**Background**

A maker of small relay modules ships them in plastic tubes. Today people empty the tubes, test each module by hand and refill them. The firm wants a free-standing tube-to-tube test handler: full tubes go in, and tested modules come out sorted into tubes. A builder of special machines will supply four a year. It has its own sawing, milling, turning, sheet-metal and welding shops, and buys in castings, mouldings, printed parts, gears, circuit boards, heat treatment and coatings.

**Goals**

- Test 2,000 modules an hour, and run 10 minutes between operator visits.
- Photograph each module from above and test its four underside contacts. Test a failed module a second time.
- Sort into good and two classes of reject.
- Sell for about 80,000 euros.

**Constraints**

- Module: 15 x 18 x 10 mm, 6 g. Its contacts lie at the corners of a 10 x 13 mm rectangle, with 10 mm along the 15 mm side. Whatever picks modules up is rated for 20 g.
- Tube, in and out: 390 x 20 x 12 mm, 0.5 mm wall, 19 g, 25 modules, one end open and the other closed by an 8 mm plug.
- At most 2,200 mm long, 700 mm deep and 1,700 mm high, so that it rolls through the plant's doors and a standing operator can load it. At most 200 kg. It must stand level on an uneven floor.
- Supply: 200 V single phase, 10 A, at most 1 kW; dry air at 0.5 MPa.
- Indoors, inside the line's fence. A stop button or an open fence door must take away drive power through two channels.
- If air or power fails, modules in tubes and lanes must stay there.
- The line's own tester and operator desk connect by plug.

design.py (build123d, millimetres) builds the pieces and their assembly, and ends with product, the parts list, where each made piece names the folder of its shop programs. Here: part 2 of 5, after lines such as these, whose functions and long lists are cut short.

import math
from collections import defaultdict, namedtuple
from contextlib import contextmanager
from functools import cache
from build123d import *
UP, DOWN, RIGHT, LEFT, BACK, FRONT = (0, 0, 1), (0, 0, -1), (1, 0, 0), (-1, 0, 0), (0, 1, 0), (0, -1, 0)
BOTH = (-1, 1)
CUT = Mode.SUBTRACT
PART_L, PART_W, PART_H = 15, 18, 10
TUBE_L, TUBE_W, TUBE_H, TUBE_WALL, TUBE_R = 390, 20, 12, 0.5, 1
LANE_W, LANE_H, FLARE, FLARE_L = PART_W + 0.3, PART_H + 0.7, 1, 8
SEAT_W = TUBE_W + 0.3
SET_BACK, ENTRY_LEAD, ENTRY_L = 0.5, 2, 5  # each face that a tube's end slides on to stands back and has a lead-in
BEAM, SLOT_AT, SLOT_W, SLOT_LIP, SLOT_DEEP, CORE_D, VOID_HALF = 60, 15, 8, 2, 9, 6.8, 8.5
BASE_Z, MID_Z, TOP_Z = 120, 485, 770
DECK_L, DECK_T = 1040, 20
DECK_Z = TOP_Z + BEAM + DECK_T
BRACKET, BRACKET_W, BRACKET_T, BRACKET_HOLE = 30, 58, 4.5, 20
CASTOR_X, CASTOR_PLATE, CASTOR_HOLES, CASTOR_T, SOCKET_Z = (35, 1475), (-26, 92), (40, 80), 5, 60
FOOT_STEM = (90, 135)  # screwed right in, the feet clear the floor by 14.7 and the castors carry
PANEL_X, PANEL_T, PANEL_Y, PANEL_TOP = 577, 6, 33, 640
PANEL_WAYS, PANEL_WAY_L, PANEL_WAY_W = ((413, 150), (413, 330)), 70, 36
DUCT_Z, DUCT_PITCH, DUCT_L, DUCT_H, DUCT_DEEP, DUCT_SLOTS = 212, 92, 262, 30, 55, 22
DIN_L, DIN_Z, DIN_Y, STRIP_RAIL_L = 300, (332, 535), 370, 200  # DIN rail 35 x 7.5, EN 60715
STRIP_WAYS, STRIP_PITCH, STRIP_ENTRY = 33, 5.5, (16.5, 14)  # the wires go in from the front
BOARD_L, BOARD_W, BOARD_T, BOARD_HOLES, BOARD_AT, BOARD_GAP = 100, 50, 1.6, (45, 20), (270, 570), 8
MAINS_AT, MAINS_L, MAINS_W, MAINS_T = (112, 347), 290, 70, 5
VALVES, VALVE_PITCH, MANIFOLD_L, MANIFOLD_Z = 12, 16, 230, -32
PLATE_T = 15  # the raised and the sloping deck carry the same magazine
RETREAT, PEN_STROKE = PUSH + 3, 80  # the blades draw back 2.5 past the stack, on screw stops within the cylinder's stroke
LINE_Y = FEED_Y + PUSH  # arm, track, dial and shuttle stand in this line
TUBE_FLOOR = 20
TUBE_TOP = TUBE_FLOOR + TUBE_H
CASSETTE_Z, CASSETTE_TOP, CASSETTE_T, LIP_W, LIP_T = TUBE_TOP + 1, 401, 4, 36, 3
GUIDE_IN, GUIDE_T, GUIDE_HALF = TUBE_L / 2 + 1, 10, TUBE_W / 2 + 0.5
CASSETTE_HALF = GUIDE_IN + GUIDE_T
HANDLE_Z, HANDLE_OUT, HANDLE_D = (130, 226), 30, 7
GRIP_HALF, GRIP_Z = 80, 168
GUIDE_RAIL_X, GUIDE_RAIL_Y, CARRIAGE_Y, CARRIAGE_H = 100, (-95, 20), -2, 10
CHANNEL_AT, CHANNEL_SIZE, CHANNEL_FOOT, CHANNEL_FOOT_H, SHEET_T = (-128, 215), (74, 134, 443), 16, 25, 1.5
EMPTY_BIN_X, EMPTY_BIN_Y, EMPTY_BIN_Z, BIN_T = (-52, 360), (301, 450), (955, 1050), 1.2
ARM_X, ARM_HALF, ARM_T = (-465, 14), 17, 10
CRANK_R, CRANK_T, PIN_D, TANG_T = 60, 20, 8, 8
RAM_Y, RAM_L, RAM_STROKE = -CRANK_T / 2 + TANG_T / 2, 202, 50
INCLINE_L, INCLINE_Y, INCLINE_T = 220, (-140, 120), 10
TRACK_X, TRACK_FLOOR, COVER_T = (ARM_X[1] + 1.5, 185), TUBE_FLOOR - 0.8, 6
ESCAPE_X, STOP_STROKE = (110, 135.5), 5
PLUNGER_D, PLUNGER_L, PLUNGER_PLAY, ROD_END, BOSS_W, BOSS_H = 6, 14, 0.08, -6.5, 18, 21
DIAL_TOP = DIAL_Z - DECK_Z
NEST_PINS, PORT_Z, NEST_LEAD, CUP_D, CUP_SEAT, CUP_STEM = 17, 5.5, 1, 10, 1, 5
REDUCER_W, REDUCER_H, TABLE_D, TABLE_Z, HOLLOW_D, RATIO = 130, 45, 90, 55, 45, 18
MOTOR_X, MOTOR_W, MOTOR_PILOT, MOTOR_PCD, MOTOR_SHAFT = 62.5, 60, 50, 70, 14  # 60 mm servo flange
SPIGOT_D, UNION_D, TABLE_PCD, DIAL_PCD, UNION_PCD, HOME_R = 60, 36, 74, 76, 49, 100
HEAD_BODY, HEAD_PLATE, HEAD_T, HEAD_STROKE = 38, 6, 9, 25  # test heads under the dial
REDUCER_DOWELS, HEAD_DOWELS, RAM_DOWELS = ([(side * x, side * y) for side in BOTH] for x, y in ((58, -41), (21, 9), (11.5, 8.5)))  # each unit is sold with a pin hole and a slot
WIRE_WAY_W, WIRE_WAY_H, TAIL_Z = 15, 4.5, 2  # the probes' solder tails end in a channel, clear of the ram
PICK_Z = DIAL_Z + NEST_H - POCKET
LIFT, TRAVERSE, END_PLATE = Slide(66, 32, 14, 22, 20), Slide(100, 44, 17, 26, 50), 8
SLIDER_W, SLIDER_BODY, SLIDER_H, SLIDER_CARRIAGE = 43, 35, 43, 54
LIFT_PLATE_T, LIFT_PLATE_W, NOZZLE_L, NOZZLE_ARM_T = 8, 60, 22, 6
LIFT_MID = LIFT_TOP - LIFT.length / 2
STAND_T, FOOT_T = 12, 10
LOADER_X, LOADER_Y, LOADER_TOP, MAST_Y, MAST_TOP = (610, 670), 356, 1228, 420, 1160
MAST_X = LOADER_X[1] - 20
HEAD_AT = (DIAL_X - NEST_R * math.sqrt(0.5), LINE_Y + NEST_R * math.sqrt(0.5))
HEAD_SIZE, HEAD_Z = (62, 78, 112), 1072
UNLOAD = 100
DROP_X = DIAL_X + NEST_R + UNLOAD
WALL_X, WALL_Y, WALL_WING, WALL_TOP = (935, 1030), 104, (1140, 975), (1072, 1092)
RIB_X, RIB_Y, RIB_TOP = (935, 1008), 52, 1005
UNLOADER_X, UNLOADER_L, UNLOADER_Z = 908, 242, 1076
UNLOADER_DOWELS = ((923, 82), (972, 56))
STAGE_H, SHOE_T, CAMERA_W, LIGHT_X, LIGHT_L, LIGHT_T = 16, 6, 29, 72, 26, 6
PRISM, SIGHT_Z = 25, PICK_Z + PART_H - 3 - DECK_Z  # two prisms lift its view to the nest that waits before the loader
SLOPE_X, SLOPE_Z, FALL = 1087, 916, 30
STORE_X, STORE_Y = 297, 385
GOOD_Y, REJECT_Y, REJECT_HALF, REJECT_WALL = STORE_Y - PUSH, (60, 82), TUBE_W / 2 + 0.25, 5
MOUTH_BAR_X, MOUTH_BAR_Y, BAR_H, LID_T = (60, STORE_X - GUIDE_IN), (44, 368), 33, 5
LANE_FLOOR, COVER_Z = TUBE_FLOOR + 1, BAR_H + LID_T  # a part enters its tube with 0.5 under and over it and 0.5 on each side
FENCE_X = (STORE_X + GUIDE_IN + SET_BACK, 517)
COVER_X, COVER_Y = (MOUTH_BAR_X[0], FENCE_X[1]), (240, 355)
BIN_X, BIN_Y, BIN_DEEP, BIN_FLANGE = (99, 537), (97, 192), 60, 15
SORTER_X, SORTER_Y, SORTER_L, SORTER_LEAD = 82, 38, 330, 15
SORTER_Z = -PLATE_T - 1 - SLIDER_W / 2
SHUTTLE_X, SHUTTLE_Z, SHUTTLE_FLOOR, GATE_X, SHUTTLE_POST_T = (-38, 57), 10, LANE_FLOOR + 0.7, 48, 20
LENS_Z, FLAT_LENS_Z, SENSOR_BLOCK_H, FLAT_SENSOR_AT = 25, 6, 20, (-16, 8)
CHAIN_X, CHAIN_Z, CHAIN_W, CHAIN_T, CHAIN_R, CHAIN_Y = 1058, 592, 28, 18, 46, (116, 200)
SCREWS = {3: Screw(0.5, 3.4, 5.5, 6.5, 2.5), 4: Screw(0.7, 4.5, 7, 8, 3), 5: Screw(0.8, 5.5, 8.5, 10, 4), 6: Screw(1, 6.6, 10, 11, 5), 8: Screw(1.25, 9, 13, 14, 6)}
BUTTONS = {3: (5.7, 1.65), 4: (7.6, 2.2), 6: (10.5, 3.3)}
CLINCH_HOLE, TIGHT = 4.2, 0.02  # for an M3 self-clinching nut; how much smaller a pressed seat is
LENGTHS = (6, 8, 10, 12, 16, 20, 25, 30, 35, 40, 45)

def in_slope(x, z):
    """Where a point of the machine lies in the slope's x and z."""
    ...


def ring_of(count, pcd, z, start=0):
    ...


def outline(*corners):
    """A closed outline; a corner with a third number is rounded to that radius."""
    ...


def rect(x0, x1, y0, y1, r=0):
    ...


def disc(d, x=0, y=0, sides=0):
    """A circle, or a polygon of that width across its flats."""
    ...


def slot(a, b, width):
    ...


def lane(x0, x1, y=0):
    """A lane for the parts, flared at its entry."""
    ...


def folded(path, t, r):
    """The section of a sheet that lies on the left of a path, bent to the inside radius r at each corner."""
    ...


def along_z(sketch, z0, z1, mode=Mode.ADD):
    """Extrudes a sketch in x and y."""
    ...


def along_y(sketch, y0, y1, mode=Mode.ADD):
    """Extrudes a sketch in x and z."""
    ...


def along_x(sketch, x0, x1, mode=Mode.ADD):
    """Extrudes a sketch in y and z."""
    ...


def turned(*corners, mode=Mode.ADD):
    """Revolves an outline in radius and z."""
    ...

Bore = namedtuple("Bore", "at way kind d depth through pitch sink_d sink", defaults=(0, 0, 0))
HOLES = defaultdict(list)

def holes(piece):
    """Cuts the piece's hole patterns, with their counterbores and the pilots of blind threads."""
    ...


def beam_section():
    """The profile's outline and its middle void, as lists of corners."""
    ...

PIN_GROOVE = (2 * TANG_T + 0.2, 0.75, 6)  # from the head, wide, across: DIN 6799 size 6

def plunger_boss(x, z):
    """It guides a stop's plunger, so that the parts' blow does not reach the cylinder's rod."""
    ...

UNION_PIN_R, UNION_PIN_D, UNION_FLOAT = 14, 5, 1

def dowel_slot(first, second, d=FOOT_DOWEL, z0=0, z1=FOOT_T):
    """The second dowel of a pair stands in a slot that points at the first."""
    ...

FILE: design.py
def make_loader_stand():
    (x0, x1), foot = LOADER_X, DECK_Z + FOOT_T
    with BuildPart() as part:
        along_y(outline((x0, foot), (x1, foot), (x1, 1090, 7), (x1 + 12, 1102), (x1 + 12, LOADER_TOP, 3), (x0 + 22, LOADER_TOP, 3), (x0 + 22, 1112, 7), (x0, 1090)), 0, STAND_T)
        holes("Loader stand")
    return part.part


def make_camera_mast():
    with BuildPart() as part:
        along_x(rect(LOADER_Y + STAND_T, MAST_Y, DECK_Z + FOOT_T, MAST_TOP), 0, STAND_T)
        holes("Camera mast")
    return part.part


HEAD_PLATE_X = MAST_X + STAND_T + LIFT.height
HEAD_PLATE_T = round(HEAD_AT[0] - HEAD_SIZE[0] / 2 - HEAD_PLATE_X)


def make_camera_plate():
    with BuildPart() as part:
        along_x(rect(LOADER_Y + STAND_T + 2, MAST_Y - 2, HEAD_Z + 2, HEAD_Z + HEAD_SIZE[2] - 2, 3), 0, HEAD_PLATE_T)
        holes("Camera plate")
    return part.part


def lift_plate(piece, top):
    with BuildPart() as part:
        along_y(rect(-LIFT_PLATE_W / 2, LIFT_PLATE_W / 2, -LIFT.length / 2, top, 3), 0, LIFT_PLATE_T)
        holes(piece)
    return part.part


def make_loader_plate():
    return lift_plate("Loader plate", LIFT.length / 2)


def make_unloader_plate():
    return lift_plate("Unloader plate", UNLOADER_Z + 20 - LIFT_MID)


LOADER_REACH = LOADER_Y - TRAVERSE.height - LIFT_PLATE_T - LINE_Y
UNLOADER_REACH = LINE_Y - (WALL_Y + STAND_T + SLIDER_H + LIFT_PLATE_T)


def nozzle_arm(piece, reach):
    """The nozzle stands at the origin, the lift's back at y = reach."""
    half = LIFT.width / 2
    with BuildPart() as part:
        along_z(outline((-9, -9, 5), (9, -9, 5), (half, reach - LIFT.height), (half, reach - 2, 2), (-half, reach - 2, 2), (-half, reach - LIFT.height)), 0, NOZZLE_ARM_T)
        holes(piece)
    return part.part


def make_loader_arm():
    return nozzle_arm("Loader arm", LOADER_REACH)


def make_unloader_arm():
    return nozzle_arm("Unloader arm", UNLOADER_REACH)


def make_unloader_foot():
    with BuildPart() as part:
        along_z(rect(WALL_X[0] - 22, WALL_X[1] + 5, RIB_Y - 4, WALL_Y + STAND_T + 4, 4), 0, FOOT_T)
        dowel_slot(*UNLOADER_DOWELS)
        holes("Unloader foot")
    return part.part


def make_unloader_wall():
    (x0, x1), (wing, under), (low, high), foot = WALL_X, WALL_WING, WALL_TOP, DECK_Z + FOOT_T
    with BuildPart() as part:
        along_y(outline((x0, foot), (x1, foot), (x1, under, 12), (wing, under, 5), (wing, high, 3), (wing - 50, high, 3), (wing - 50, low, 7), (x0, low, 3)), 0, STAND_T)
        holes("Unloader wall")
    return part.part


def make_unloader_rib():
    with BuildPart() as part:
        along_x(outline((RIB_Y, DECK_Z + FOOT_T), (WALL_Y, DECK_Z + FOOT_T), (WALL_Y, RIB_TOP), (RIB_Y + 18, RIB_TOP), (RIB_Y, RIB_TOP - 18)), 0, STAND_T)
        holes("Unloader rib")
    return part.part


def make_ejector_stand():
    with BuildPart() as part:
        along_x(outline((0, 0), (36, 0), (36, FOOT_T), (8, FOOT_T, 5.5), (8, 125), (0, 125)), 0, 40)
        holes("Ejector stand")
    return part.part


def make_camera_base():
    with BuildPart() as part:
        along_z(rect(-48, LIGHT_X + 25, -27, 27, 4), 0, FOOT_T)
        holes("Camera base")
    return part.part


def make_camera_shoe():
    with BuildPart() as part:
        along_z(outline((-95, -14, 3), (-35, -14, 7), (-28, -20), (28, -20, 3), (28, 20, 3), (-28, 20), (-35, 14, 7), (-95, 14, 3)), 0, SHOE_T)
        holes("Camera shoe")
    return part.part


def make_light_bracket():
    half = [(25, 0), (25, 70, 3), (PRISM / 2, 70, 6.5), (PRISM / 2, SIGHT_Z - FOOT_T + PRISM / 2)]  # the tongue carries the upper prism
    with BuildPart() as part:
        along_x(outline(*half, *[(-y, *rest) for y, *rest in half[::-1]]), 0, LIGHT_T)
        along_z(rect(0, 24, -25, 25), 0, LIGHT_T)
        holes("Light bracket")
    return part.part


# ---------------------------------------------------------------- sorter and output
def make_slider_mount():
    with BuildPart() as part:
        along_x(rect(SORTER_Y + 25, SORTER_Y + SORTER_L - 25, SORTER_Z - SLIDER_W / 2, -PLATE_T), 0, STAND_T)
        holes("Slider mount")
    return part.part


def make_shuttle_post():
    """Square to the slope at the carriage, plumb below its knee, where it leads the energy chain."""
    face, back = SORTER_X - SLIDER_H, SORTER_X - SLIDER_H - 24
    toe, heel = (in_slope(CHAIN_X + side * 12, CHAIN_Z + 2 * CHAIN_R) for side in (1, -1))
    knees = [(x, end[1] + (end[0] - x) / math.tan(math.radians(FALL)), 11) for x, end in ((face, toe), (back, heel))]
    with BuildPart() as part:
        along_y(outline((back - 27, SHUTTLE_Z), (face, SHUTTLE_Z), knees[0], toe, heel, knees[1], (back, SHUTTLE_Z - 8, 3.5), (back - 27, SHUTTLE_Z - 8)), -SHUTTLE_POST_T / 2, SHUTTLE_POST_T / 2)
        holes("Shuttle post")
    return part.part


SHUTTLE_TOP = SHUTTLE_FLOOR + LANE_H


def make_shuttle_track():
    x0, x1 = SHUTTLE_X
    with BuildPart() as part:
        along_z(rect(x0, x1, -ARM_HALF, ARM_HALF), SHUTTLE_Z, SHUTTLE_TOP)
        half = [(x0 + 4, LANE_W / 2 + 1.5, 3.5), (5, LANE_W / 2 + 1.5, 10), (20, LANE_W / 2), (x1 + 10, LANE_W / 2)]  # wide where the part is dropped in
        along_z(outline(*half, *[(x, -y, *r) for x, y, *r in half[::-1]]), SHUTTLE_FLOOR, SHUTTLE_TOP, CUT)
        holes("Shuttle track")
    return part.part


def make_gate_cover():
    with BuildPart() as part:
        along_z(rect(GATE_X - 26, SHUTTLE_X[1], -ARM_HALF, ARM_HALF), SHUTTLE_TOP, SHUTTLE_TOP + COVER_T)
        plunger_boss(GATE_X, SHUTTLE_TOP)
        holes("Gate cover")
    return part.part


def make_chain_tray():
    low = MID_Z + BEAM
    with BuildPart() as part:
        along_y(folded([(DECK_L - BEAM + 4, low), (DECK_L - 2, low), (DECK_L - 2, CHAIN_Z - 2), (CHAIN_X + 20, CHAIN_Z - 2)], 2, 2), 75, CHAIN_Y[1] + 10)
        holes("Chain tray")
    return part.part


def make_mouth_bar():
    (x0, x1), (y0, y1), ledge = MOUTH_BAR_X, MOUTH_BAR_Y, 14
    a, b, notch = BIN_Y[0] - 1, BIN_Y[1] + 2, BIN_X[0] - BIN_FLANGE - 2
    with BuildPart() as part:
        along_z(outline((x0, y0), (x1 + ledge, y0), (x1 + ledge, a), (notch, a, 5.5), (notch, b, 5.5), (x1, b), (x1, y1 - ENTRY_L), (x1 - ENTRY_LEAD, y1), (x0, y1)), 0, BAR_H)
        along_z(rect(x1, x1 + ledge, y0, a), TUBE_FLOOR + 4, BAR_H, CUT)
        along_z(rect(x1, x1 + 6, y0, a), TUBE_FLOOR, BAR_H, CUT)
        for y in REJECT_Y:
            along_z(rect(x1, x1 + ledge, y - SEAT_W / 2, y + SEAT_W / 2), TUBE_FLOOR, BAR_H, CUT)  # keeps a reject tube's mouth before its lane
        for y in (*REJECT_Y, GOOD_Y):
            along_z(lane(x0, x1, y), LANE_FLOOR, BAR_H, CUT)
        holes("Mouth bar")
    return part.part


def make_mouth_lid():
    (x0, x1), y0, (step, y1), narrow = MOUTH_BAR_X, MOUTH_BAR_Y[0], COVER_Y, BIN_X[0] - BIN_FLANGE - 2
    with BuildPart() as part:
        along_z(outline((x0, y0, 2), (narrow, y0, 2), (narrow, step, 3), (x1, step, 2), (x1, y1, 2), (x0, y1, 2)), 0, LID_T)
        holes("Mouth lid")
    return part.part


def make_tube_fence():
    (x0, x1), y0, y1 = FENCE_X, BIN_Y[1] + 2, MOUTH_BAR_Y[1]
    with BuildPart() as part:
        along_z(outline((x0, y0), (x1, y0), (x1, y1), (x0 + ENTRY_LEAD, y1), (x0, y1 - ENTRY_L)), 0, COVER_Z)
        holes("Tube fence")
    return part.part


def make_tube_cover():
    tongue = CASSETTE_HALF - LIP_W - 3
    with BuildPart() as part:
        along_z(rect(*COVER_X, *COVER_Y, 2), 0, SHEET_T)
        along_z(rect(STORE_X - tongue, STORE_X + tongue, COVER_Y[0], STORE_Y - GUIDE_HALF - 1, 2), 0, SHEET_T)
        holes("Tube cover")
    return part.part


def make_reject_stop():
    end, (a, b), wide = STORE_X + TUBE_L / 2, REJECT_Y, REJECT_HALF
    with BuildPart() as part:
        along_z(rect(end - 35, end + 26, a - wide - REJECT_WALL, b + wide + 4, 2), 0, TUBE_TOP - 2)
        along_z(rect(end - 35, end, a - wide, b + wide), TUBE_FLOOR, TUBE_TOP, CUT)
        for y in (a - wide + 3, b + wide - 3):
            along_z(slot((end - 6, y), (end, y), 6), TUBE_FLOOR, TUBE_TOP, CUT)  # reliefs for the tubes' corners
        holes("Reject stop")
    return part.part


def make_long_bin():
    (x0, x1), (y0, y1), bend = BIN_X, BIN_Y, 2 * BIN_T
    toe = x0 + BIN_DEEP * math.tan(math.radians(FALL))
    with BuildPart() as part:
        along_y(folded([(x0 - BIN_FLANGE, 0), (x0, 0), (toe, -BIN_DEEP), (x1, -BIN_DEEP), (x1, 0), (x1 + BIN_FLANGE, 0)], BIN_T, BIN_T), y0 + 5, y1 - 5)
        along_x(folded([(y0, bend + 1 - BIN_DEEP), (y0, -BIN_DEEP), (y1, -BIN_DEEP), (y1, bend + 1 - BIN_DEEP)], BIN_T, BIN_T), toe + 4, x1 - 6)
        for y in (y0, y1 - BIN_T):
            along_y(outline((toe + 4, bend + 1 - BIN_DEEP), (x1 - 6, bend + 1 - BIN_DEEP), (x1 - 6, -1), (x0 + 6, -1)), y, y + BIN_T)
    return part.part


def make_bin_stop():
    with BuildPart() as part:
        along_z(rect(0, 14, BIN_Y[0] + 10, BIN_Y[1] + 10, 2), 0, 12)
        holes("Bin stop")
    return part.part


def make_foot_block():
    with BuildPart() as part:
        along_z(rect(-17, 17, -16, 16, 2), 0, 12)
        holes("Foot block")
    return part.part


def make_sensor_block():
    with BuildPart() as part:
        along_z(rect(-32, 32, -16, 16, 3), 0, SENSOR_BLOCK_H)
        holes("Sensor block")
    return part.part


# ---------------------------------------------------------------- bought parts
def cap_screw(d, length):
    head, key = SCREWS[d].head, SCREWS[d].key
    with BuildPart() as part:
        turned((0, -length), (0.39 * d, -length), (d / 2, 0.12 * d - length), (d / 2, 0), (head / 2, 0), (head / 2, 0.9 * d), (0.45 * head, d), (0, d))
        along_z(disc(key, sides=6), 0.45 * d, d, CUT)
    return part.part


def button_screw(d, length):
    head, high = BUTTONS[d]
    with BuildPart() as part:
        turned((0, -length), (0.39 * d, -length), (d / 2, 0.12 * d - length), (d / 2, 0), (head / 2, 0), (head / 2, 0.15 * high), (0.42 * head, 0.5 * high), (0.21 * head, high), (0, high))
        along_z(disc(SCREWS[d].key - 1, sides=6), 0.4 * high, high, CUT)
    return part.part


def set_screw(d, length):
    with BuildPart() as part:
        turned((0, -length), (0.39 * d, -length), (d / 2, 0.12 * d - length), (d / 2, 0), (0, 0))
        along_z(disc(d / 2, sides=6), -2, 0, CUT)
    return part.part


def nut(d, flats, high):
    with BuildPart() as part:
        along_z(disc(flats, sides=6), 0, high)
        along_z(disc(d), 0, high, CUT)
    return part.part


def ring(bore, outside, high):
    with BuildPart() as part:
        turned((bore / 2, 0), (outside / 2, 0), (outside / 2, high), (bore / 2, high))
    return part.part


def dowel_pin(d, length):
    with BuildPart() as part:
        along_z(disc(d), 0, length)
        chamfer(part.edges().filter_by(GeomType.CIRCLE), d / 10)
    return part.part


def make_pin_clip():
    with BuildPart() as part:
        along_z(disc(12), 0, 0.7)
        along_z(disc(PIN_GROOVE[2]), 0, 0.7, CUT)
        along_z(outline((0, -2.65), (1.6, -2.65), (6, -3.8), (6, 3.8), (1.6, 2.65), (0, 2.65)), 0, 0.7, CUT)
    return part.part


def make_clinch_nut():
    with BuildPart() as part:
        turned((1.5, -0.9), (CLINCH_HOLE / 2, -0.9), (CLINCH_HOLE / 2, 0), (3.15, 0), (3.15, 1.5), (1.5, 1.5))
    return part.part


def make_clinch_stud():
    with BuildPart() as part:
        turned((0, 0), (1.5, 0), (1.5, 5.65), (1.15, 6), (0, 6))
    return part.part


def make_nest_cup():  # its lip stands 0.3 over the nest's floor, and the part presses it flat
    r, stem, lip = CUP_D / 2, CUP_STEM / 2 + 0.1, CUP_SEAT + 0.3
    with BuildPart() as part:
        turned((1.25, -2.2), (stem, -2.2), (stem, 0), (r - 1.5, 0), (r, lip - 0.3), (r, lip), (r - 1.8, 0.6), (1.25, 0.6))
    return part.part


def make_nest_insert():
    with BuildPart() as part:
        turned((2.5, -10), (3, -10), (3, 0), (2.5, 0))
    return part.part


def make_slot_nut():
    half = [(3.9, -0.5), (3.9, -SLOT_LIP), (7, -SLOT_LIP), (7, -4.6), (5, -6.6)]
    with BuildPart() as part:
        along_x(outline(*half, *[(-y, z) for y, z in half[::-1]]), -7, 7)
        along_z(disc(6), -7, 0, CUT)
    return part.part


def make_corner_bracket():
    half = BRACKET_W / 2
    with BuildPart() as part:
        along_y(outline((0, 0), (BRACKET, 0), (BRACKET, BRACKET_T), (BRACKET_T, BRACKET), (0, BRACKET)), -half, half)
        for y0, y1 in ((3 - half, -2), (2, half - 3)):
            along_y(rect(BRACKET_T, BRACKET, BRACKET_T, BRACKET), y0, y1, CUT)
        holes("Corner bracket")
    return part.part


def make_end_cap():
    with BuildPart() as part:
        along_z(outline(*beam_section()[0]), 0, 2)
        for turn in (0, 90):
            along_z(Rot(0, 0, turn) * rect(-VOID_HALF - 0.1, VOID_HALF + 0.1, 13, 17) + Rot(0, 0, turn) * rect(-VOID_HALF - 0.1, VOID_HALF + 0.1, -17, -13), -6, 0)  # ribs that grip in the profile's void
    return part.part


def make_castor():  # the wheel and its swivel are drawn in one with the plate
    """A swivel castor on one plate with the socket of a levelling foot; the origin is over the foot, x is the corner's diagonal."""
    near, far = CASTOR_PLATE
    with BuildPart() as part:
        along_z(Rot(0, 0, -45) * outline((near, near, 12), (far, near, 6), (far, far, 25), (near, far, 6)), -CASTOR_T, 0)
        turned((0, -CASTOR_T), (20, -CASTOR_T), (15, SOCKET_Z - BASE_Z), (0, SOCKET_Z - BASE_Z))
        along_y(outline((15, -CASTOR_T), (62, -CASTOR_T), (62, -30), (12, -50)), -3, 3)
        along_z(disc(50, 90, 0), -20, -CASTOR_T)
        along_y(outline((72, -20), (116, -20), (122, -85, 9), (98, -85, 9)), -18, 18)
        along_y(rect(70, 170, -90, -28), -14, 14, CUT)
        along_y(disc(12, 110, -73), -20, 20)
        along_y(disc(75, 110, -73), -12, 12)
        holes("Castor")
    return part.part


def levelling_foot(pad, stem):
    with BuildPart() as part:
        turned((0, 0), (pad / 2, 0), (pad / 2, 6), (pad / 2 - 4, 10), (9, 15), (6, 15), (6, stem), (0, stem))
        along_z(disc(19, sides=6), 15, 25)
    return part.part


def make_corner_foot():
    return levelling_foot(50, FOOT_STEM[0])


def make_middle_foot():
    return levelling_foot(58, FOOT_STEM[1])


def make_tube():
    half, inner = TUBE_W / 2, TUBE_W / 2 - TUBE_WALL
    with BuildPart() as part:
        along_x(rect(-half, half, 0, TUBE_H, TUBE_R), -TUBE_L / 2, TUBE_L / 2)
        along_x(rect(-inner, inner, TUBE_WALL, TUBE_H - TUBE_WALL, TUBE_R - TUBE_WALL), 8 - TUBE_L / 2, TUBE_L / 2, CUT)
    return part.part


def make_moulded_part():
    with BuildPart() as part:
        along_z(rect(-PART_L / 2, PART_L / 2, -PART_W / 2, PART_W / 2, 1), 0, PART_H)
    return part.part


def make_handle():
    half, bend = (HANDLE_Z[1] - HANDLE_Z[0]) / 2, 9
    with BuildPart() as part:
        with BuildLine(Plane.XZ) as path:
            FilletPolyline((0, -half), (HANDLE_OUT, -half), (HANDLE_OUT, half), (0, half), radius=bend)
        with BuildSketch(Plane((0, 0, -half), z_dir=RIGHT)):
            Circle(HANDLE_D / 2)
        sweep(path=path.line)
        holes("Handle")
    return part.part


def make_front_handle():
    with BuildPart() as part:
        for side in BOTH:
            along_z(disc(12, side * GRIP_HALF, 0), 0, HANDLE_OUT)
        along_x(rect(-4, 4, HANDLE_OUT - 9, HANDLE_OUT - 1, 3), -GRIP_HALF, GRIP_HALF)
        holes("Front handle")
    return part.part


def rail_section(play):
    half = [(4.5 + play, 0), (4.5 + play, 3.5 + play), (3.5 + play, 4.5), (4.5 + play, 5.5 - play), (4.5 + play, 6.5 + play)]
    return outline(*half, *[(-y, z) for y, z in half[::-1]])


def make_ball_rail():
    with BuildPart() as part:
        along_y(rail_section(0), *GUIDE_RAIL_Y)
        holes("Ball rail")
    return part.part


def make_rail_carriage():
    with BuildPart() as part:
        along_y(rect(-10, 10, 2, CARRIAGE_H), -14.5, 14.5)
        along_y(rail_section(0.03), -14.5, 14.5, CUT)
        holes("Rail carriage")
    return part.part


def make_pusher_cylinder():
    with BuildPart() as part:
        turned((0, -45 - PEN_STROKE), (9, -45 - PEN_STROKE), (9, 0), (5, 0), (5, 8), (2.55, 8), (2.55, -12), (8, -12), (8, -30 - PEN_STROKE), (0, -30 - PEN_STROKE))
        for z in (-6, -113):
            along_x(disc(8, 0, z), 8.5, 20)  # throttle elbows
            along_y(disc(4, 0, z), -12, -8.5)  # cushion needles
        for z in (-30, -98):
            along_z(rect(-15, -8.5, -3, 3), z - 10, z + 10)  # reed switches
    return part.part


def make_pusher_rod():
    with BuildPart() as part:
        turned((0, -29 - PEN_STROKE), (7.95, -29 - PEN_STROKE), (7.95, -11 - PEN_STROKE), (2.5, -11 - PEN_STROKE), (2.5, 28), (0, 28))
    return part.part


def make_floating_joint():  # drawn in one
    with BuildPart() as part:
        along_z(disc(12, sides=6), 20, 40)
        along_z(disc(5), 40, 48)
        holes("Floating joint")
    return part.part


def make_tilt_cylinder():
    with BuildPart() as part:
        turned((0, 12), (13, 12), (13, 150), (10, 150), (10, 160), (4.05, 160), (4.05, 58 + RAM_STROKE), (10, 58 + RAM_STROKE), (10, 40), (0, 40))
        along_y(outline((-8, -8, 7), (8, -8, 7), (8, 12), (-8, 12)), -TANG_T / 2, TANG_T / 2)
        along_y(disc(PIN_D + 0.04), -TANG_T, TANG_T, CUT)
        for z in (26, 135):
            along_x(disc(10, 0, z), -26, -12)  # throttle elbows
            along_y(disc(5, 0, z), -17, -12)  # cushion needles
        for z in (55, 98):
            along_z(rect(-3, 3, 12.5, 19), z - 10, z + 10)  # reed switches
    return part.part


def make_tilt_rod():
    with BuildPart() as part:
        turned((0, 42), (9.95, 42), (9.95, 60), (4, 60), (4, RAM_L - 32), (0, RAM_L - 32))
        along_y(outline((-8, RAM_L - 32), (8, RAM_L - 32), (8, RAM_L + 9, 6), (-8, RAM_L + 9, 6)), -TANG_T, TANG_T)
        along_y(rect(-9, 9, RAM_L - 16, RAM_L + 10), -TANG_T / 2 - 0.1, TANG_T / 2 + 0.1, CUT)
        along_y(disc(PIN_D, 0, RAM_L), -TANG_T, TANG_T, CUT)
    return part.part


def make_stop_bolt():
    with BuildPart() as part:
        turned((0, -45), (4, -45), (4, -3), (3, -3), (3, -0.5), (2.5, 0), (0, 0))
        along_z(disc(4, sides=6), -45, -41, CUT)
    return part.part


def make_pin_cylinder():
    with BuildPart() as part:
        turned((2.05, -5.5), (5, -5.5), (5, 18), (2, 18), (2, 25), (0, 25), (0, 14), (3, 14), (3, 10 - STOP_STROKE), (2.05, 10 - STOP_STROKE))
        along_z(disc(12, sides=6) - disc(8), 0, 4)
    return part.part


def make_cylinder_pin():
    with BuildPart() as part:
        turned((0, -5.5), (1.5, -5.5), (2, -5), (2, 10), (2.95, 10), (2.95, 14), (0, 14))
    return part.part


def make_stop_pin():
    with BuildPart() as part:
        turned((0, ROD_END - 6), (1.5, ROD_END - 6), (1.5, ROD_END), (2, ROD_END), (2, 10), (2.95, 10), (2.95, 14), (0, 14))
    return part.part


def tee(top, play):
    """The section of a slide's guide key, or with play of its way."""
    half = [(3 + play, top + 1), (3 + play, top - 3 + play), (5 + play, top - 3 + play), (5 + play, top - 7 - play)]
    return outline(*half, *[(-y, z) for y, z in half[::-1]])


def slide_body(size, piece):
    with BuildPart() as part:
        along_x(rect(-size.width / 2, size.width / 2, 0, size.body, 1), 0, size.length)
        along_x(tee(size.body, 0.04), 4, size.length - 4, CUT)
        for side in BOTH:
            along_x(disc(8, side * 9, size.body / 2), -10, 0)  # throttles
        along_x(rect(-2, 2, 4, 9), -4, 0)  # the reed switches' lead
        holes(piece)
    return part.part


def slide_table(size, piece):
    half = size.width / 2
    with BuildPart() as part:
        along_x(rect(-half, half, size.body + 0.1, size.height, 1), 0, size.length)
        along_x(rect(-half, half, 1, size.height, 1), size.length, size.length + END_PLATE)
        along_x(tee(size.body, 0), 4, size.length - 4 - size.stroke)
        holes(piece)
    return part.part


def make_lift_body():
    return slide_body(LIFT, "Lift body")


def make_lift_table():
    return slide_table(LIFT, "Lift table")


def make_traverse_body():
    return slide_body(TRAVERSE, "Traverse body")


def make_traverse_table():
    return slide_table(TRAVERSE, "Traverse table")


def slider_bed(length, first, last):
    """The profile of an electric slider whose carriage runs from first to last."""
    along_x(rect(-SLIDER_W / 2, SLIDER_W / 2, 0, SLIDER_BODY, 2), 0, length)
    along_x(tee(SLIDER_BODY, 0.04), first - SLIDER_CARRIAGE / 2, last + SLIDER_CARRIAGE / 2, CUT)


def make_unloader_slider():
    last, top = DROP_X - UNLOADER_X, -64
    with BuildPart() as part:
        slider_bed(UNLOADER_L, last - UNLOAD, last)
        along_x(rect(top, -SLIDER_W / 2 - 2, 0, SLIDER_BODY, 3), UNLOADER_L - 108, UNLOADER_L)  # motor, folded back
        along_x(rect(top + 6, -SLIDER_W / 2 - 6, 4, SLIDER_BODY - 4, 3), UNLOADER_L - 135, UNLOADER_L - 108)  # encoder
        along_x(rect(top - 1, SLIDER_W / 2, 0, SLIDER_BODY + 1, 3), UNLOADER_L, UNLOADER_L + 26)  # pulley cover
        along_x(rect(top - 1, SLIDER_W / 2, 7, 15), UNLOADER_L + 25, UNLOADER_L + 26, CUT)  # its seam
        along_x(disc(5, top / 2 + 8, 26), UNLOADER_L + 26, UNLOADER_L + 27.5)  # and its screw
        along_x(rect(-SLIDER_W / 2, 1.5 - SLIDER_W / 2, 8, 12), 0, UNLOADER_L, CUT)  # switch groove
        holes("Unloader slider")
    return part.part


def make_sorter_slider():
    with BuildPart() as part:
        slider_bed(SORTER_L, *(y + SORTER_LEAD - SORTER_Y for y in (REJECT_Y[0], GOOD_Y)))
        along_x(rect(-20, 20, 0, SLIDER_BODY + 4, 4), SORTER_L, SORTER_L + 85)  # motor and encoder
        holes("Sorter slider")
    return part.part


def slider_carriage(piece):
    half = SLIDER_CARRIAGE / 2
    with BuildPart() as part:
        along_x(rect(-18, 18, SLIDER_BODY + 0.1, SLIDER_H, 1), -half, half)
        along_x(tee(SLIDER_BODY, 0), -half, half)
        holes(piece)
    return part.part


def make_unloader_carriage():
    return slider_carriage("Unloader carriage")


def make_sorter_carriage():
    return slider_carriage("Sorter carriage")


def make_nozzle():  # drawn in one, as short as a part presses it: free, it is 1 longer
    with BuildPart() as part:
        turned((1, 20), (1, 3 - NOZZLE_L), (3.5, -NOZZLE_L), (4, -NOZZLE_L), (2.5, 5 - NOZZLE_L), (2.5, -10), (4, -10), (4, 14), (2, 14), (2, 20))
    return part.part


def make_head_cylinder():
    with BuildPart() as part:
        along_z(rect(-26, 26, -14, 14, 3), 0, 5)
        along_z(rect(-16, 16, -14, 14, 2), 5, HEAD_BODY)
        along_z(disc(12), 4, 8 + HEAD_STROKE, CUT)
        for d, y in ((6.1, 0), (4.1, -10), (4.1, 10)):
            along_z(disc(d, 0, y), 4, HEAD_BODY, CUT)
        for z in (12, 30):
            along_y(disc(8, 0, z), 14, 24)  # throttles
        dowel_slot(*HEAD_DOWELS, 3, 0, 5)
        holes("Head cylinder")
    return part.part


def make_head_ram():
    with BuildPart() as part:
        along_z(disc(11.9), 4, 8)
        for d, y in ((6, 0), (4, -10), (4, 10)):
            along_z(disc(d, 0, y), 5, HEAD_BODY)
        along_z(rect(-16, 16, -14, 14, 2), HEAD_BODY, HEAD_BODY + HEAD_PLATE)
        dowel_slot(*RAM_DOWELS, 3, HEAD_BODY + 2, HEAD_BODY + HEAD_PLATE)
        holes("Head ram")
    return part.part


PROBE_L = PICK_Z - HEAD_STROKE - DECK_Z - HEAD_BODY - HEAD_PLATE


def make_probe():  # drawn in one, as short as a part presses it: free, it is 2 longer
    with BuildPart() as part:
        turned((0, TAIL_Z), (0.5, TAIL_Z), (0.5, WIRE_WAY_H), (1.03, WIRE_WAY_H), (1.03, HEAD_T), (1.3, HEAD_T), (1.3, HEAD_T + 0.6), (1, HEAD_T + 0.6),
               (1, PROBE_L - 6), (0.6, PROBE_L - 6), (0.6, PROBE_L), (0, PROBE_L))
    return part.part


def make_reducer_housing():
    half = REDUCER_W / 2
    with BuildPart() as part:
        along_z(outline((-half, -half, 8), (half, -half, 8), (half, -36), (MOTOR_X + 36, -36, 8), (MOTOR_X + 36, 36, 8), (half, 36), (half, half, 8), (-half, half, 8)), 0, REDUCER_H)
        turned((0, 0), (30.03, 0), (30.03, 28.97), (59, 28.97), (59, 40), (42.03, 40), (42.03, REDUCER_H), (0, REDUCER_H), mode=CUT)  # seat of the crossed-roller bearing
        for d, z0, z1 in ((MOTOR_PILOT, 0, 4), (26.06, 4, 28), (9, 28, 40)):
            along_z(disc(d, MOTOR_X, 0), z0, z1, CUT)
        dowel_slot(*REDUCER_DOWELS, 6, 0, REDUCER_H)
        holes("Reducer housing")
    return part.part


def make_reducer_table():
    r = HOLLOW_D / 2
    with BuildPart() as part:
        turned((r, 5), (30, 5), (30, 29), (58, 29), (58, 39.97), (42, 39.97), (42, REDUCER_H + 0.5), (TABLE_D / 2, REDUCER_H + 0.5), (TABLE_D / 2, TABLE_Z), (r, TABLE_Z))
        holes("Reducer table")
    return part.part


def make_reducer_pinion():
    with BuildPart() as part:
        turned((MOTOR_SHAFT / 2, 5), (13, 5), (13, 27.97), (4, 27.97), (4, 39), (0, 39), (0, 26), (MOTOR_SHAFT / 2, 26))
    return part.part


def make_servo_stator():
    half = MOTOR_W / 2
    with BuildPart() as part:
        along_z(rect(-half, half, -half, half, 3), -8, 0)
        along_z(disc(MOTOR_PILOT - 0.02), 0, 3)
        along_z(Rot(0, 0, 22.5) * disc(MOTOR_W - 2, sides=8), -80, -8)
        along_z(disc(MOTOR_W - 6), -105, -80)  # encoder
        for y in (-12, 12):
            along_z(rect(-8, 8, y - 6, y + 6, 1), -117, -105)  # power and encoder sockets
        turned((0, -76), (7.03, -76), (7.03, -62.03), (15.5, -62.03), (15.5, -21.97), (7.03, -21.97), (7.03, 3), (0, 3), mode=CUT)
        holes("Servo stator")
    return part.part


def make_servo_rotor():
    with BuildPart() as part:
        turned((0, -75), (MOTOR_SHAFT / 2, -75), (MOTOR_SHAFT / 2, -62), (15, -62), (15, -22), (MOTOR_SHAFT / 2, -22), (MOTOR_SHAFT / 2, 25), (0, 25))
    return part.part


def make_union_rotor():
    pilot = UNION_D / 2 + 0.98  # it centres the rotor in the adapter's bore
    with BuildPart() as part:
        turned((0, 0), (12, 0), (12, 10), (8, 10), (8, DIAL_TOP - 5), (pilot - 0.5, DIAL_TOP - 5), (pilot, DIAL_TOP - 4.5), (pilot, DIAL_TOP),
               (SPIGOT_D / 2 - 1, DIAL_TOP), (SPIGOT_D / 2 - 1, DIAL_TOP + 2), (15, DIAL_TOP + 2), (15, DIAL_TOP + 16), (0, DIAL_TOP + 16))
        along_x(disc(10, 0, DIAL_TOP + 9), -28, 28)
        along_y(disc(10, 0, DIAL_TOP + 9), -28, 28)
        holes("Union rotor")
    return part.part


def make_union_stator():
    with BuildPart() as part:
        turned((0, -DECK_T - 24), (6, -DECK_T - 24), (6, UNION_FLOAT - DECK_T), (UNION_D / 2, UNION_FLOAT - DECK_T), (UNION_D / 2, 45), (8.03, 45), (8.03, 10.03), (12.03, 10.03), (12.03, -0.03), (0, -0.03))
        along_z(disc(UNION_PIN_D, UNION_PIN_R, 0), -DECK_T - 6, UNION_FLOAT - DECK_T)  # torque pin
    return part.part


def make_push_in_fitting():
    with BuildPart() as part:
        turned((1.25, -4), (2.5, -4), (2.5, 0), (4.8, 0), (4.8, 18), (1.25, 18))
    return part.part


def make_ejector():
    with BuildPart() as part:
        along_y(rect(0, 40, 0, 95, 2), -18, 0)
        along_z(rect(0, 16, -36, -18), 8, 25)
        holes("Ejector")
    return part.part


def make_vacuum_filter():
    with BuildPart() as part:
        turned((1.25, -5), (2.5, -5), (2.5, 0), (8, 0), (8, 68), (5, 71), (5, 78), (1.25, 78))
    return part.part


def beam_sensor(piece, lens):
    with BuildPart() as part:
        along_z(rect(-16, 16, -8, 8, 2), 0, 2)
        along_z(rect(-8, 8, -8, 7, 1.5), 2, lens + 6)
        along_y(disc(7, 0, lens), 7, 8)
        holes(piece)
    return part.part


def make_photo_sensor():
    return beam_sensor("Photo sensor", LENS_Z)


def make_laser_sensor():
    return beam_sensor("Laser sensor", LENS_Z)


def make_flat_sensor():
    return beam_sensor("Flat sensor", FLAT_LENS_Z)


def make_level_sensor():
    with BuildPart() as part:
        along_z(rect(-16, 16, -8, 8, 2), 0, 2)
        along_z(rect(-8, 8, -8, 8, 3), 2, 14)
        along_z(disc(4), 0, 0.5, CUT)  # lens
        holes("Level sensor")
    return part.part


def make_home_sensor():
    with BuildPart() as part:
        along_z(rect(-16, 16, -8, 8, 2), 0, 2)
        along_x(outline((-8, 2), (8, 2), (8, 18), (3.5, 18), (3.5, 7), (-3.5, 7), (-3.5, 18), (-8, 18)), -4, 4)
        holes("Home sensor")
    return part.part


def make_flush_sensor():
    with BuildPart() as part:
        turned((0, -38), (6, -38), (6, 0), (12, 0), (12, 0.7), (10, 1.5), (0, 1.5))
    return part.part


def amplifiers(piece, count):
    half = 5 * count + 1
    with BuildPart() as part:
        along_z(rect(-43, 43, -half, half, 2), 0, 2)
        for k in range(count):
            y = 1 - half + 10 * k
            along_y(outline((-35, 2), (35, 2), (35, 22), (28, 29), (-35, 29)), y + 0.5, y + 9.5)
        holes(piece)
    return part.part


def make_amplifier():
    return amplifiers("Amplifier", 1)


def make_amplifier_bank():
    return amplifiers("Amplifier bank", 4)

def make_sensor_hub():
    with BuildPart() as part:
        along_z(rect(-32, 32, -29, 29, 4), 0, 22)
        with Locations((0, 0, 22)):
            with GridLocations(20, 28, 3, 2):
                Cylinder(6.5, 12, align=(Align.CENTER, Align.CENTER, Align.MIN))
        holes("Sensor hub")
    return part.part


def make_speed_controller():
    with BuildPart() as part:
        along_z(rect(-20, 20, -11, 11, 4), 0, 17)
        along_z(disc(12), 17, 30)
        holes("Speed controller")
    return part.part


def make_regulator():
    with BuildPart() as part:
        along_z(rect(-20, 20, -20, 20, 3), 0, 16)
        along_z(disc(24), 16, 24)
        along_z(disc(36, sides=12), 24, 44)
        holes("Regulator")
    return part.part


def make_check_valve():
    with BuildPart() as part:
        along_y(rect(-30, 30, -42, 42, 3), -24, 0)
        for z in (-18, 18):
            along_y(disc(20, -6, z, sides=6), -32, -24)
            along_y(disc(9, -6, z), -37, -32)  # these buttons let the trapped air out before a jam is cleared
        holes("Check valve")
    return part.part


def make_grommet():
    with BuildPart() as part:
        turned((8, -INCLINE_T - 2), (12, -INCLINE_T - 2), (12, -INCLINE_T), (10, -INCLINE_T), (10, 0), (13, 0), (12, 5), (8, 5))
    return part.part


def make_oval_grommet():
    def oval(grow):
        return slot((0, -PANEL_WAY_L / 2), (0, PANEL_WAY_L / 2), PANEL_WAY_W + 2 * grow)
    with BuildPart() as part:
        along_x(oval(0), 0, PANEL_T)
        along_x(oval(2), -1.5, 0)
        along_x(oval(2), PANEL_T, PANEL_T + 1.5)
        along_x(oval(-1.5), -1.5, PANEL_T + 1.5, CUT)
    return part.part


def make_camera_head():
    x, y, z = HEAD_SIZE
    with BuildPart() as part:
        along_z(rect(-x / 2, x / 2, -y / 2, y / 2, 2), 0, z)
        for k in range(7):
            along_z(rect(x / 2 - 12, x / 2, 7 * k - 23, 7 * k - 19), 0, z, CUT)  # cooling fins
        for side in BOTH:
            along_y(rect(side * 13 - 1, side * 13 + 1, z - 1, z), -y / 2, y / 2, CUT)  # seams of the lid
        along_z(disc(30), 0, 3, CUT)  # window
        holes("Camera head")
    return part.part


def make_side_camera():
    half = CAMERA_W / 2
    with BuildPart() as part:
        along_x(rect(-half, half, -half, half, 3), -95, -35)
        along_x(disc(20), -35, 42)
        for x in (-28, -2, 24):
            along_x(disc(25), x, x + 16)  # focus and iris rings
        holes("Side camera")
    return part.part


def make_coaxial_light():
    with BuildPart() as part:
        along_x(rect(-25, 25, -28, 28, 4), -LIGHT_L, 0)
        along_x(disc(22), -LIGHT_L, 0, CUT)
        holes("Coaxial light")
    return part.part


def make_prism():
    half = PRISM / 2
    with BuildPart() as part:
        along_y(outline((-half, -half), (half, half), (-half, half)), -half, half)
    return part.part


def make_focus_stage():  # drawn in one, locked
    with BuildPart() as part:
        along_z(rect(-30, 30, -20, 20, 1), 0, STAGE_H)
        along_y(disc(8, 0, 10), -52, -20)
        along_y(disc(36, 0, 10, sides=16), -68, -52)  # focusing knob
        along_y(disc(6, 22, 10), -32, -20)
        along_y(disc(14, 22, 10, sides=12), -42, -32)  # lock
        holes("Focus stage")
    return part.part


def make_energy_chain():  # its links are drawn in one
    (bend, fixed), moving, r = CHAIN_Y, LINE_Y + SHUTTLE_POST_T / 2 + 2, CHAIN_R
    def loop(inset):
        return outline((bend - r + inset, inset, r - inset - 0.5), (fixed, inset), (fixed, CHAIN_T - inset), (bend - r + CHAIN_T - inset, CHAIN_T - inset, r - CHAIN_T + inset - 0.5),
                       (bend - r + CHAIN_T - inset, 2 * r - CHAIN_T + inset, r - CHAIN_T + inset - 0.5), (moving, 2 * r - CHAIN_T + inset), (moving, 2 * r - inset), (bend - r + inset, 2 * r - inset, r - inset - 0.5))
    with BuildPart() as part:
        along_x(loop(0), -CHAIN_W / 2, CHAIN_W / 2)
        along_x(loop(2), 2 - CHAIN_W / 2, CHAIN_W / 2 - 2, CUT)
        along_z(rect(-11, 11, moving - 26, moving), 2 * r - CHAIN_T, 2 * r - CHAIN_T + 2, CUT)  # open end links
        along_z(rect(-11, 11, fixed - 26, fixed), CHAIN_T - 2, CHAIN_T, CUT)
        holes("Energy chain")
    return part.part


def duct(piece, length, wide, deep, end_wall=0):
    with BuildPart() as part:
        along_x(rect(-wide / 2, wide / 2, 0, deep, 1), 0, length)
        along_x(rect(1.5 - wide / 2, wide / 2 - 1.5, 5, deep - 1.5), end_wall, length, CUT)
        for x in range(DUCT_SLOTS, length - 10, DUCT_SLOTS):
            along_y(rect(x - 4, x + 4, 10, deep - 8), -wide / 2, 2 - wide / 2, CUT)  # wire slots
        holes(piece)
    return part.part


def make_wiring_duct():
    return duct("Wiring duct", DUCT_L, DUCT_H, DUCT_DEEP, 1.5)


def make_mains_duct():
    return duct("Mains duct", MAINS_L - 10, 44, 60)


def din_rail(piece, length):
    with BuildPart() as part:
        half = [(13.5, 0), (13.5, 6.5), (17.5, 6.5), (17.5, 7.5), (12.5, 7.5), (12.5, 1)]
        along_x(outline(*half, *[(-y, z) for y, z in half[::-1]]), 0, length)
        holes(piece)
    return part.part


def make_din_rail():
    return din_rail("DIN rail", DIN_L)


def make_strip_rail():
    return din_rail("Strip rail", STRIP_RAIL_L)


DEVICES = {"Breaker": (36, 90, 72), "Contactor": (45, 80, 86), "Safety relay": (23, 100, 110), "Power supply": (60, 124, 112), "PLC": (150, 90, 84), "Slider driver": (35, 110, 80), "Terminal strip": (184, 44, 32)}


def rail_device(piece):
    """A case that clips on a 35 mm rail, with a row of terminals along its upper and its lower edge."""
    wide, high, deep = DEVICES[piece]
    half, step = high / 2, min(14, high / 4)
    side = [(half, 4), (half, deep - 16), (half - step, deep - 16), (half - step, deep)]
    ways, pitch = (STRIP_WAYS, STRIP_PITCH) if piece == "Terminal strip" else (wide // 10, 10)
    clip = [(13.6, 4), (13.6, 6.5), (17.5, 6.5), (17.5, 7.5)]
    with BuildPart() as part:
        along_x(outline(*side, *[(-y, z) for y, z in side[::-1]]), 0, wide)
        along_x(outline(*clip, *[(-y, z) for y, z in clip[::-1]]), 0, wide, CUT)
        with Locations((wide / 2, 0, deep - 17)):
            with GridLocations(pitch, high - step, ways, 2):
                Box(4.5, 5, 2, mode=CUT)
    return part.part


def make_servo_amplifier():
    with BuildPart() as part:
        along_z(rect(-20, 20, -85, 85, 2), 0, 3)
        along_z(rect(-20, 20, -75, 75), 3, 130)
        for y in (-55, -15, 20, 52):
            along_z(rect(-9, 9, y - 12, y + 12, 1), 130, 138)  # mains, motor, encoder and control sockets
        along_y(rect(-6, 6, 92, 108, 1), 75, 81)  # safe torque off socket
        holes("Servo amplifier")
    return part.part


def make_mains_filter():
    with BuildPart() as part:
        along_z(rect(-65, 65, -36, -2, 2), 0, 2)
        along_z(rect(-53, 53, -36, 44, 3), 2, 52)
        holes("Mains filter")
    return part.part


def make_earth_bar():
    with BuildPart() as part:
        along_z(rect(-34, 34, -6, 6), 0, 3)
        along_z(rect(-24, 24, -6, 6), 3, 11)
        with Locations((0, 0, 12)):
            with GridLocations(10, 1, 5, 1):
                Cylinder(3, 2)
        holes("Earth bar")
    return part.part


def make_earth_lug():
    with BuildPart() as part:
        along_z(disc(12) + rect(-2.5, 2.5, -12, 0), 0, 0.8)
        along_y(disc(5, 0, 2.5), -20, -10)
        holes("Earth lug")
    return part.part


def make_standoff():
    with BuildPart() as part:
        along_z(disc(5.5, sides=6), 0, BOARD_GAP)
        along_z(disc(3), -5, 0)
        holes("Standoff")
    return part.part


def make_valve_manifold():
    half = MANIFOLD_L / 2
    with BuildPart() as part:
        along_y(rect(-half, half, -28, 28, 2), -16, 0)
        for k in range(VALVES):
            x = (k - (VALVES - 1) / 2) * VALVE_PITCH
            along_y(rect(x - 6.5, x + 6.5, -26, 22), -38, -16)
        for side in BOTH:
            along_z(disc(13, side * (half - 12), -8), -58, -28)  # silencers
        holes("Valve manifold")
    return part.part


def leg_unit(piece, wide, high, deep):
    """A case on a back plate that screws to a leg's two slots."""
    along_z(rect(-BEAM / 2, BEAM / 2, -high / 2 - 16, high / 2 + 16, 3), 0, 4)
    along_z(rect(-wide / 2, wide / 2, -high / 2, high / 2, 5), 4, deep)
    holes(piece)


def make_stop_box():
    with BuildPart() as part:
        leg_unit("Stop box", 68, 68, 56)
        along_z(disc(22), 56, 72)
        along_z(disc(40), 72, 84)
    return part.part


def line_socket(piece):
    with BuildPart() as part:
        leg_unit(piece, 43, 82, 36)
        along_z(rect(-17, 17, -32, 32, 2), 30, 36, CUT)
        with Locations((0, 0, 30)):
            with GridLocations(12, 7, 2, 8):
                Cylinder(1.3, 12, mode=CUT)
    return part.part


def make_panel_socket():
    return line_socket("Panel socket")


def make_tester_socket():
    return line_socket("Tester socket")


def make_air_unit():
    with BuildPart() as part:
        leg_unit("Air unit", 120, 44, 50)
        along_z(rect(-58, -26, 10, 64, 3), 8, 48)  # second half of the dump valve
        along_y(disc(36, 39, 30), -105, -22)  # bowl
        along_y(disc(30, 39, 30, sides=12), 22, 66)  # setting knob
        along_z(disc(36, 39, 0), 50, 64)  # gauge
        along_x(disc(14, 0, 27), -74, 74)  # 1/4 inch inlet, outlet
    return part.part


def make_mains_inlet():
    with BuildPart() as part:
        leg_unit("Mains inlet", 60, 70, 50)
        along_z(disc(48) - disc(42), 50, 85)
        for x, y, _ in ring_of(3, 17.5, 0, 270):
            along_z(disc(5, x, y), 50, 78)
    return part.part


# ---------------------------------------------------------------- build sheet: where each copy stands and what fastens it, in the order of assembly
PLACES, BODIES, BODY_OF, JOINS, ORDER, SLOT_NUTS, CLINCH_NUTS = defaultdict(list), {"frame": []}, {}, [], [], {}, {}
SHAKEN = ("Stop block", "Cylinder bridge", "Buffer block", "Ram foot", "Energy chain", "Servo stator", "Reducer housing")  # like all that moves, these take locked screws
BENCH = [ORDER]


def at(origin, x_dir=RIGHT, z_dir=UP):
    return Plane(origin, x_dir, z_dir).location


def point(frame, xyz):
    return tuple(round(v, 4) + 0.0 for v in (frame * Pos(xyz)).position)


def heading(frame, way):
    return tuple(round(v, 6) + 0.0 for v in ((frame * Pos(way)).position - frame.position).normalized())


def place_of(copy):
    piece, _, number = copy.rpartition("-")
    return PLACES[piece][int(number) - 1]


def copy_of(piece, place, body="frame"):
    PLACES[piece].append(place)
    copy = f"{piece}-{len(PLACES[piece])}"
    BODIES.setdefault(body, []).append(copy)
    BODY_OF[copy] = body
    return copy


def step(copies, way, travel):
    BENCH[-1].append({"put": copies, "from": way, "travel": travel})


def put(piece, place, way=UP, travel=60, body="frame"):
    """Puts one copy in its place; it comes from that way, in its own axes."""
    copy = copy_of(piece, place, body)
    step([copy], heading(place, way), travel)
    return copy


def put_unit(place, *parts, way=UP, travel=60):
    """Puts the parts of one bought unit: each a piece, its body, and its offset."""
    copies = [copy_of(piece, place * Pos(offset), body) for piece, body, offset in parts]
    step(copies, heading(place, way), travel)
    return copies


@contextmanager
def aside(name, way=UP, travel=100):
    """What is put inside is built on the bench, and goes in as one."""
    steps = []
    BENCH.append(steps)
    yield
    BENCH.pop()
    BENCH[-1].append({"group": name, "steps": steps})
    step([f"@{name}"], way, travel)


def bore(copy, frame, mouth, way, kind, d, depth, through=True, pitch=0, sink_d=0, sink=0):
    own = place_of(copy).inverse() * frame
    hole = Bore(point(own, mouth), heading(own, way), kind, d, round(depth, 3), through, pitch, sink_d, sink)
    known = HOLES[copy.rpartition("-")[0]]
    if not any(math.dist(hole.at, other.at) < 0.01 and math.dist(hole.way, other.way) < 0.01 and hole.d == other.d for other in known):
        known.append(hole)


def fasten(d, frame, out, points, through, into, sunk=0, wall=0, reach=0, button=False, travel=0):
    """Screws at points on the outer face of the first of the pieces that they pass, each given with its thickness.
    They end in a blind thread, in one tapped through a wall, in a slot nut, or in a clinch nut behind a sheet."""
    size, inward = SCREWS[d], -Vector(out)
    sink = d + 0.5 if sunk is True else sunk
    stack = sum(t for _, t in through)
    reach = SLOT_DEEP - 0.5 if into in SLOT_NUTS else reach or wall or 2 * d
    length = max(n for n in LENGTHS if n <= stack - sink + reach + 1e-6)
    locked = BODY_OF[into] != "frame" or any(copy.startswith(SHAKEN) for copy in (into, through[0][0]))
    name, screws = f"{'Button screw' if button else 'Screw'} M{d}x{length}" + ", thread lock" * locked, []
    for start in map(Vector, points):
        depth = 0
        for copy, t in through:
            bore(copy, frame, start + inward * depth, inward, "clear", size.clear, t, **({"sink_d": size.bore, "sink": sink} if sink and not depth else {}))
            depth += t
        seat = start + inward * stack
        if into in SLOT_NUTS:
            SLOT_NUTS[into].append(copy_of("Slot nut", at(point(frame, seat), heading(place_of(into), UP), heading(frame, out))))
        elif into in CLINCH_NUTS:
            bore(into, frame, seat, inward, "clear", CLINCH_HOLE, wall)
            CLINCH_NUTS[into].append(copy_of("Clinch nut", frame * Plane(seat + inward * wall, z_dir=inward).location))
            JOINS.append([CLINCH_NUTS[into][-1], into, "press"])
        else:
            bore(into, frame, seat, inward, "tap", d, wall or math.ceil(2 * (length - stack + sink + 1.5 * size.pitch)) / 2, bool(wall), size.pitch)
        screws.append(copy_of(name, frame * Plane(start + inward * sink, z_dir=out).location, BODY_OF[into]))
    step(screws, heading(frame, out), travel or length + sink + 2)
    return screws


def dowel(d, length, frame, out, points, top, under, wall=0, slotted=False, slip=False):
    """Dowels driven flush through the top piece, given with its thickness, into the one under it.
    Those that slip into a bought unit are pressed into the top piece on the bench."""
    (copy, t), inward, pins = top, -Vector(out), []
    for start in map(Vector, points):
        if slip or not (slotted and pins):
            bore(copy, frame, start, inward, "ream", d - TIGHT if slip else d, t)
        if not (slip and slotted and pins):
            bore(under, frame, start + inward * t, inward, "ream", d if slip else d - TIGHT, wall or length - t + 1, bool(wall))
        pins.append(copy_of(f"Dowel {d}x{length}", frame * Plane(start, z_dir=inward).location, BODY_OF[under]))
        JOINS.append([pins[-1], copy if slip else under, "press"])
    step(pins, heading(frame, out), length + 2)


def screw_in(piece, place, into, d, pitch, face, wall, way=UP, travel=40):
    """Screws a threaded unit into a wall whose face lies at that height in the unit's axes."""
    bore(into, place, (0, 0, face), -Vector(way), "tap", d, wall, True, pitch)
    return put(piece, place, way, travel, BODY_OF[into])


def put_beam(piece, start, way, length):
    """A profile goes in from above with its slot nuts already slid in."""
    place = at(start, BACK if way == RIGHT else RIGHT, way)
    with aside(f"{piece.lower()} {len(PLACES[piece]) + 1}", UP, 80):
        copy = put(piece, place)
        SLOT_NUTS[copy] = []
        step(SLOT_NUTS[copy], way, length + 20)
    return copy


def put_sheet(piece, place, travel):
    """A sheet goes in from above with its clinch nuts already pressed in from below."""
    with aside(piece.lower(), UP, travel):
        copy = put(piece, place)
        CLINCH_NUTS[copy] = []
        step(CLINCH_NUTS[copy], DOWN, 5)
    return copy


def corner(point_, a, on_a, b, on_b):
    """A bracket in the corner of two profiles: its legs run along a and b."""
    place = at(point_, a, b)
    bracket = put("Corner bracket", place, (1, 0, 1), 45)
    fasten(6, place, UP, [(BRACKET_HOLE, side * SLOT_AT, BRACKET_T) for side in BOTH], [(bracket, BRACKET_T)], on_a, travel=45)
    fasten(6, place, RIGHT, [(BRACKET_T, side * SLOT_AT, BRACKET_HOLE) for side in BOTH], [(bracket, BRACKET_T)], on_b, travel=45)
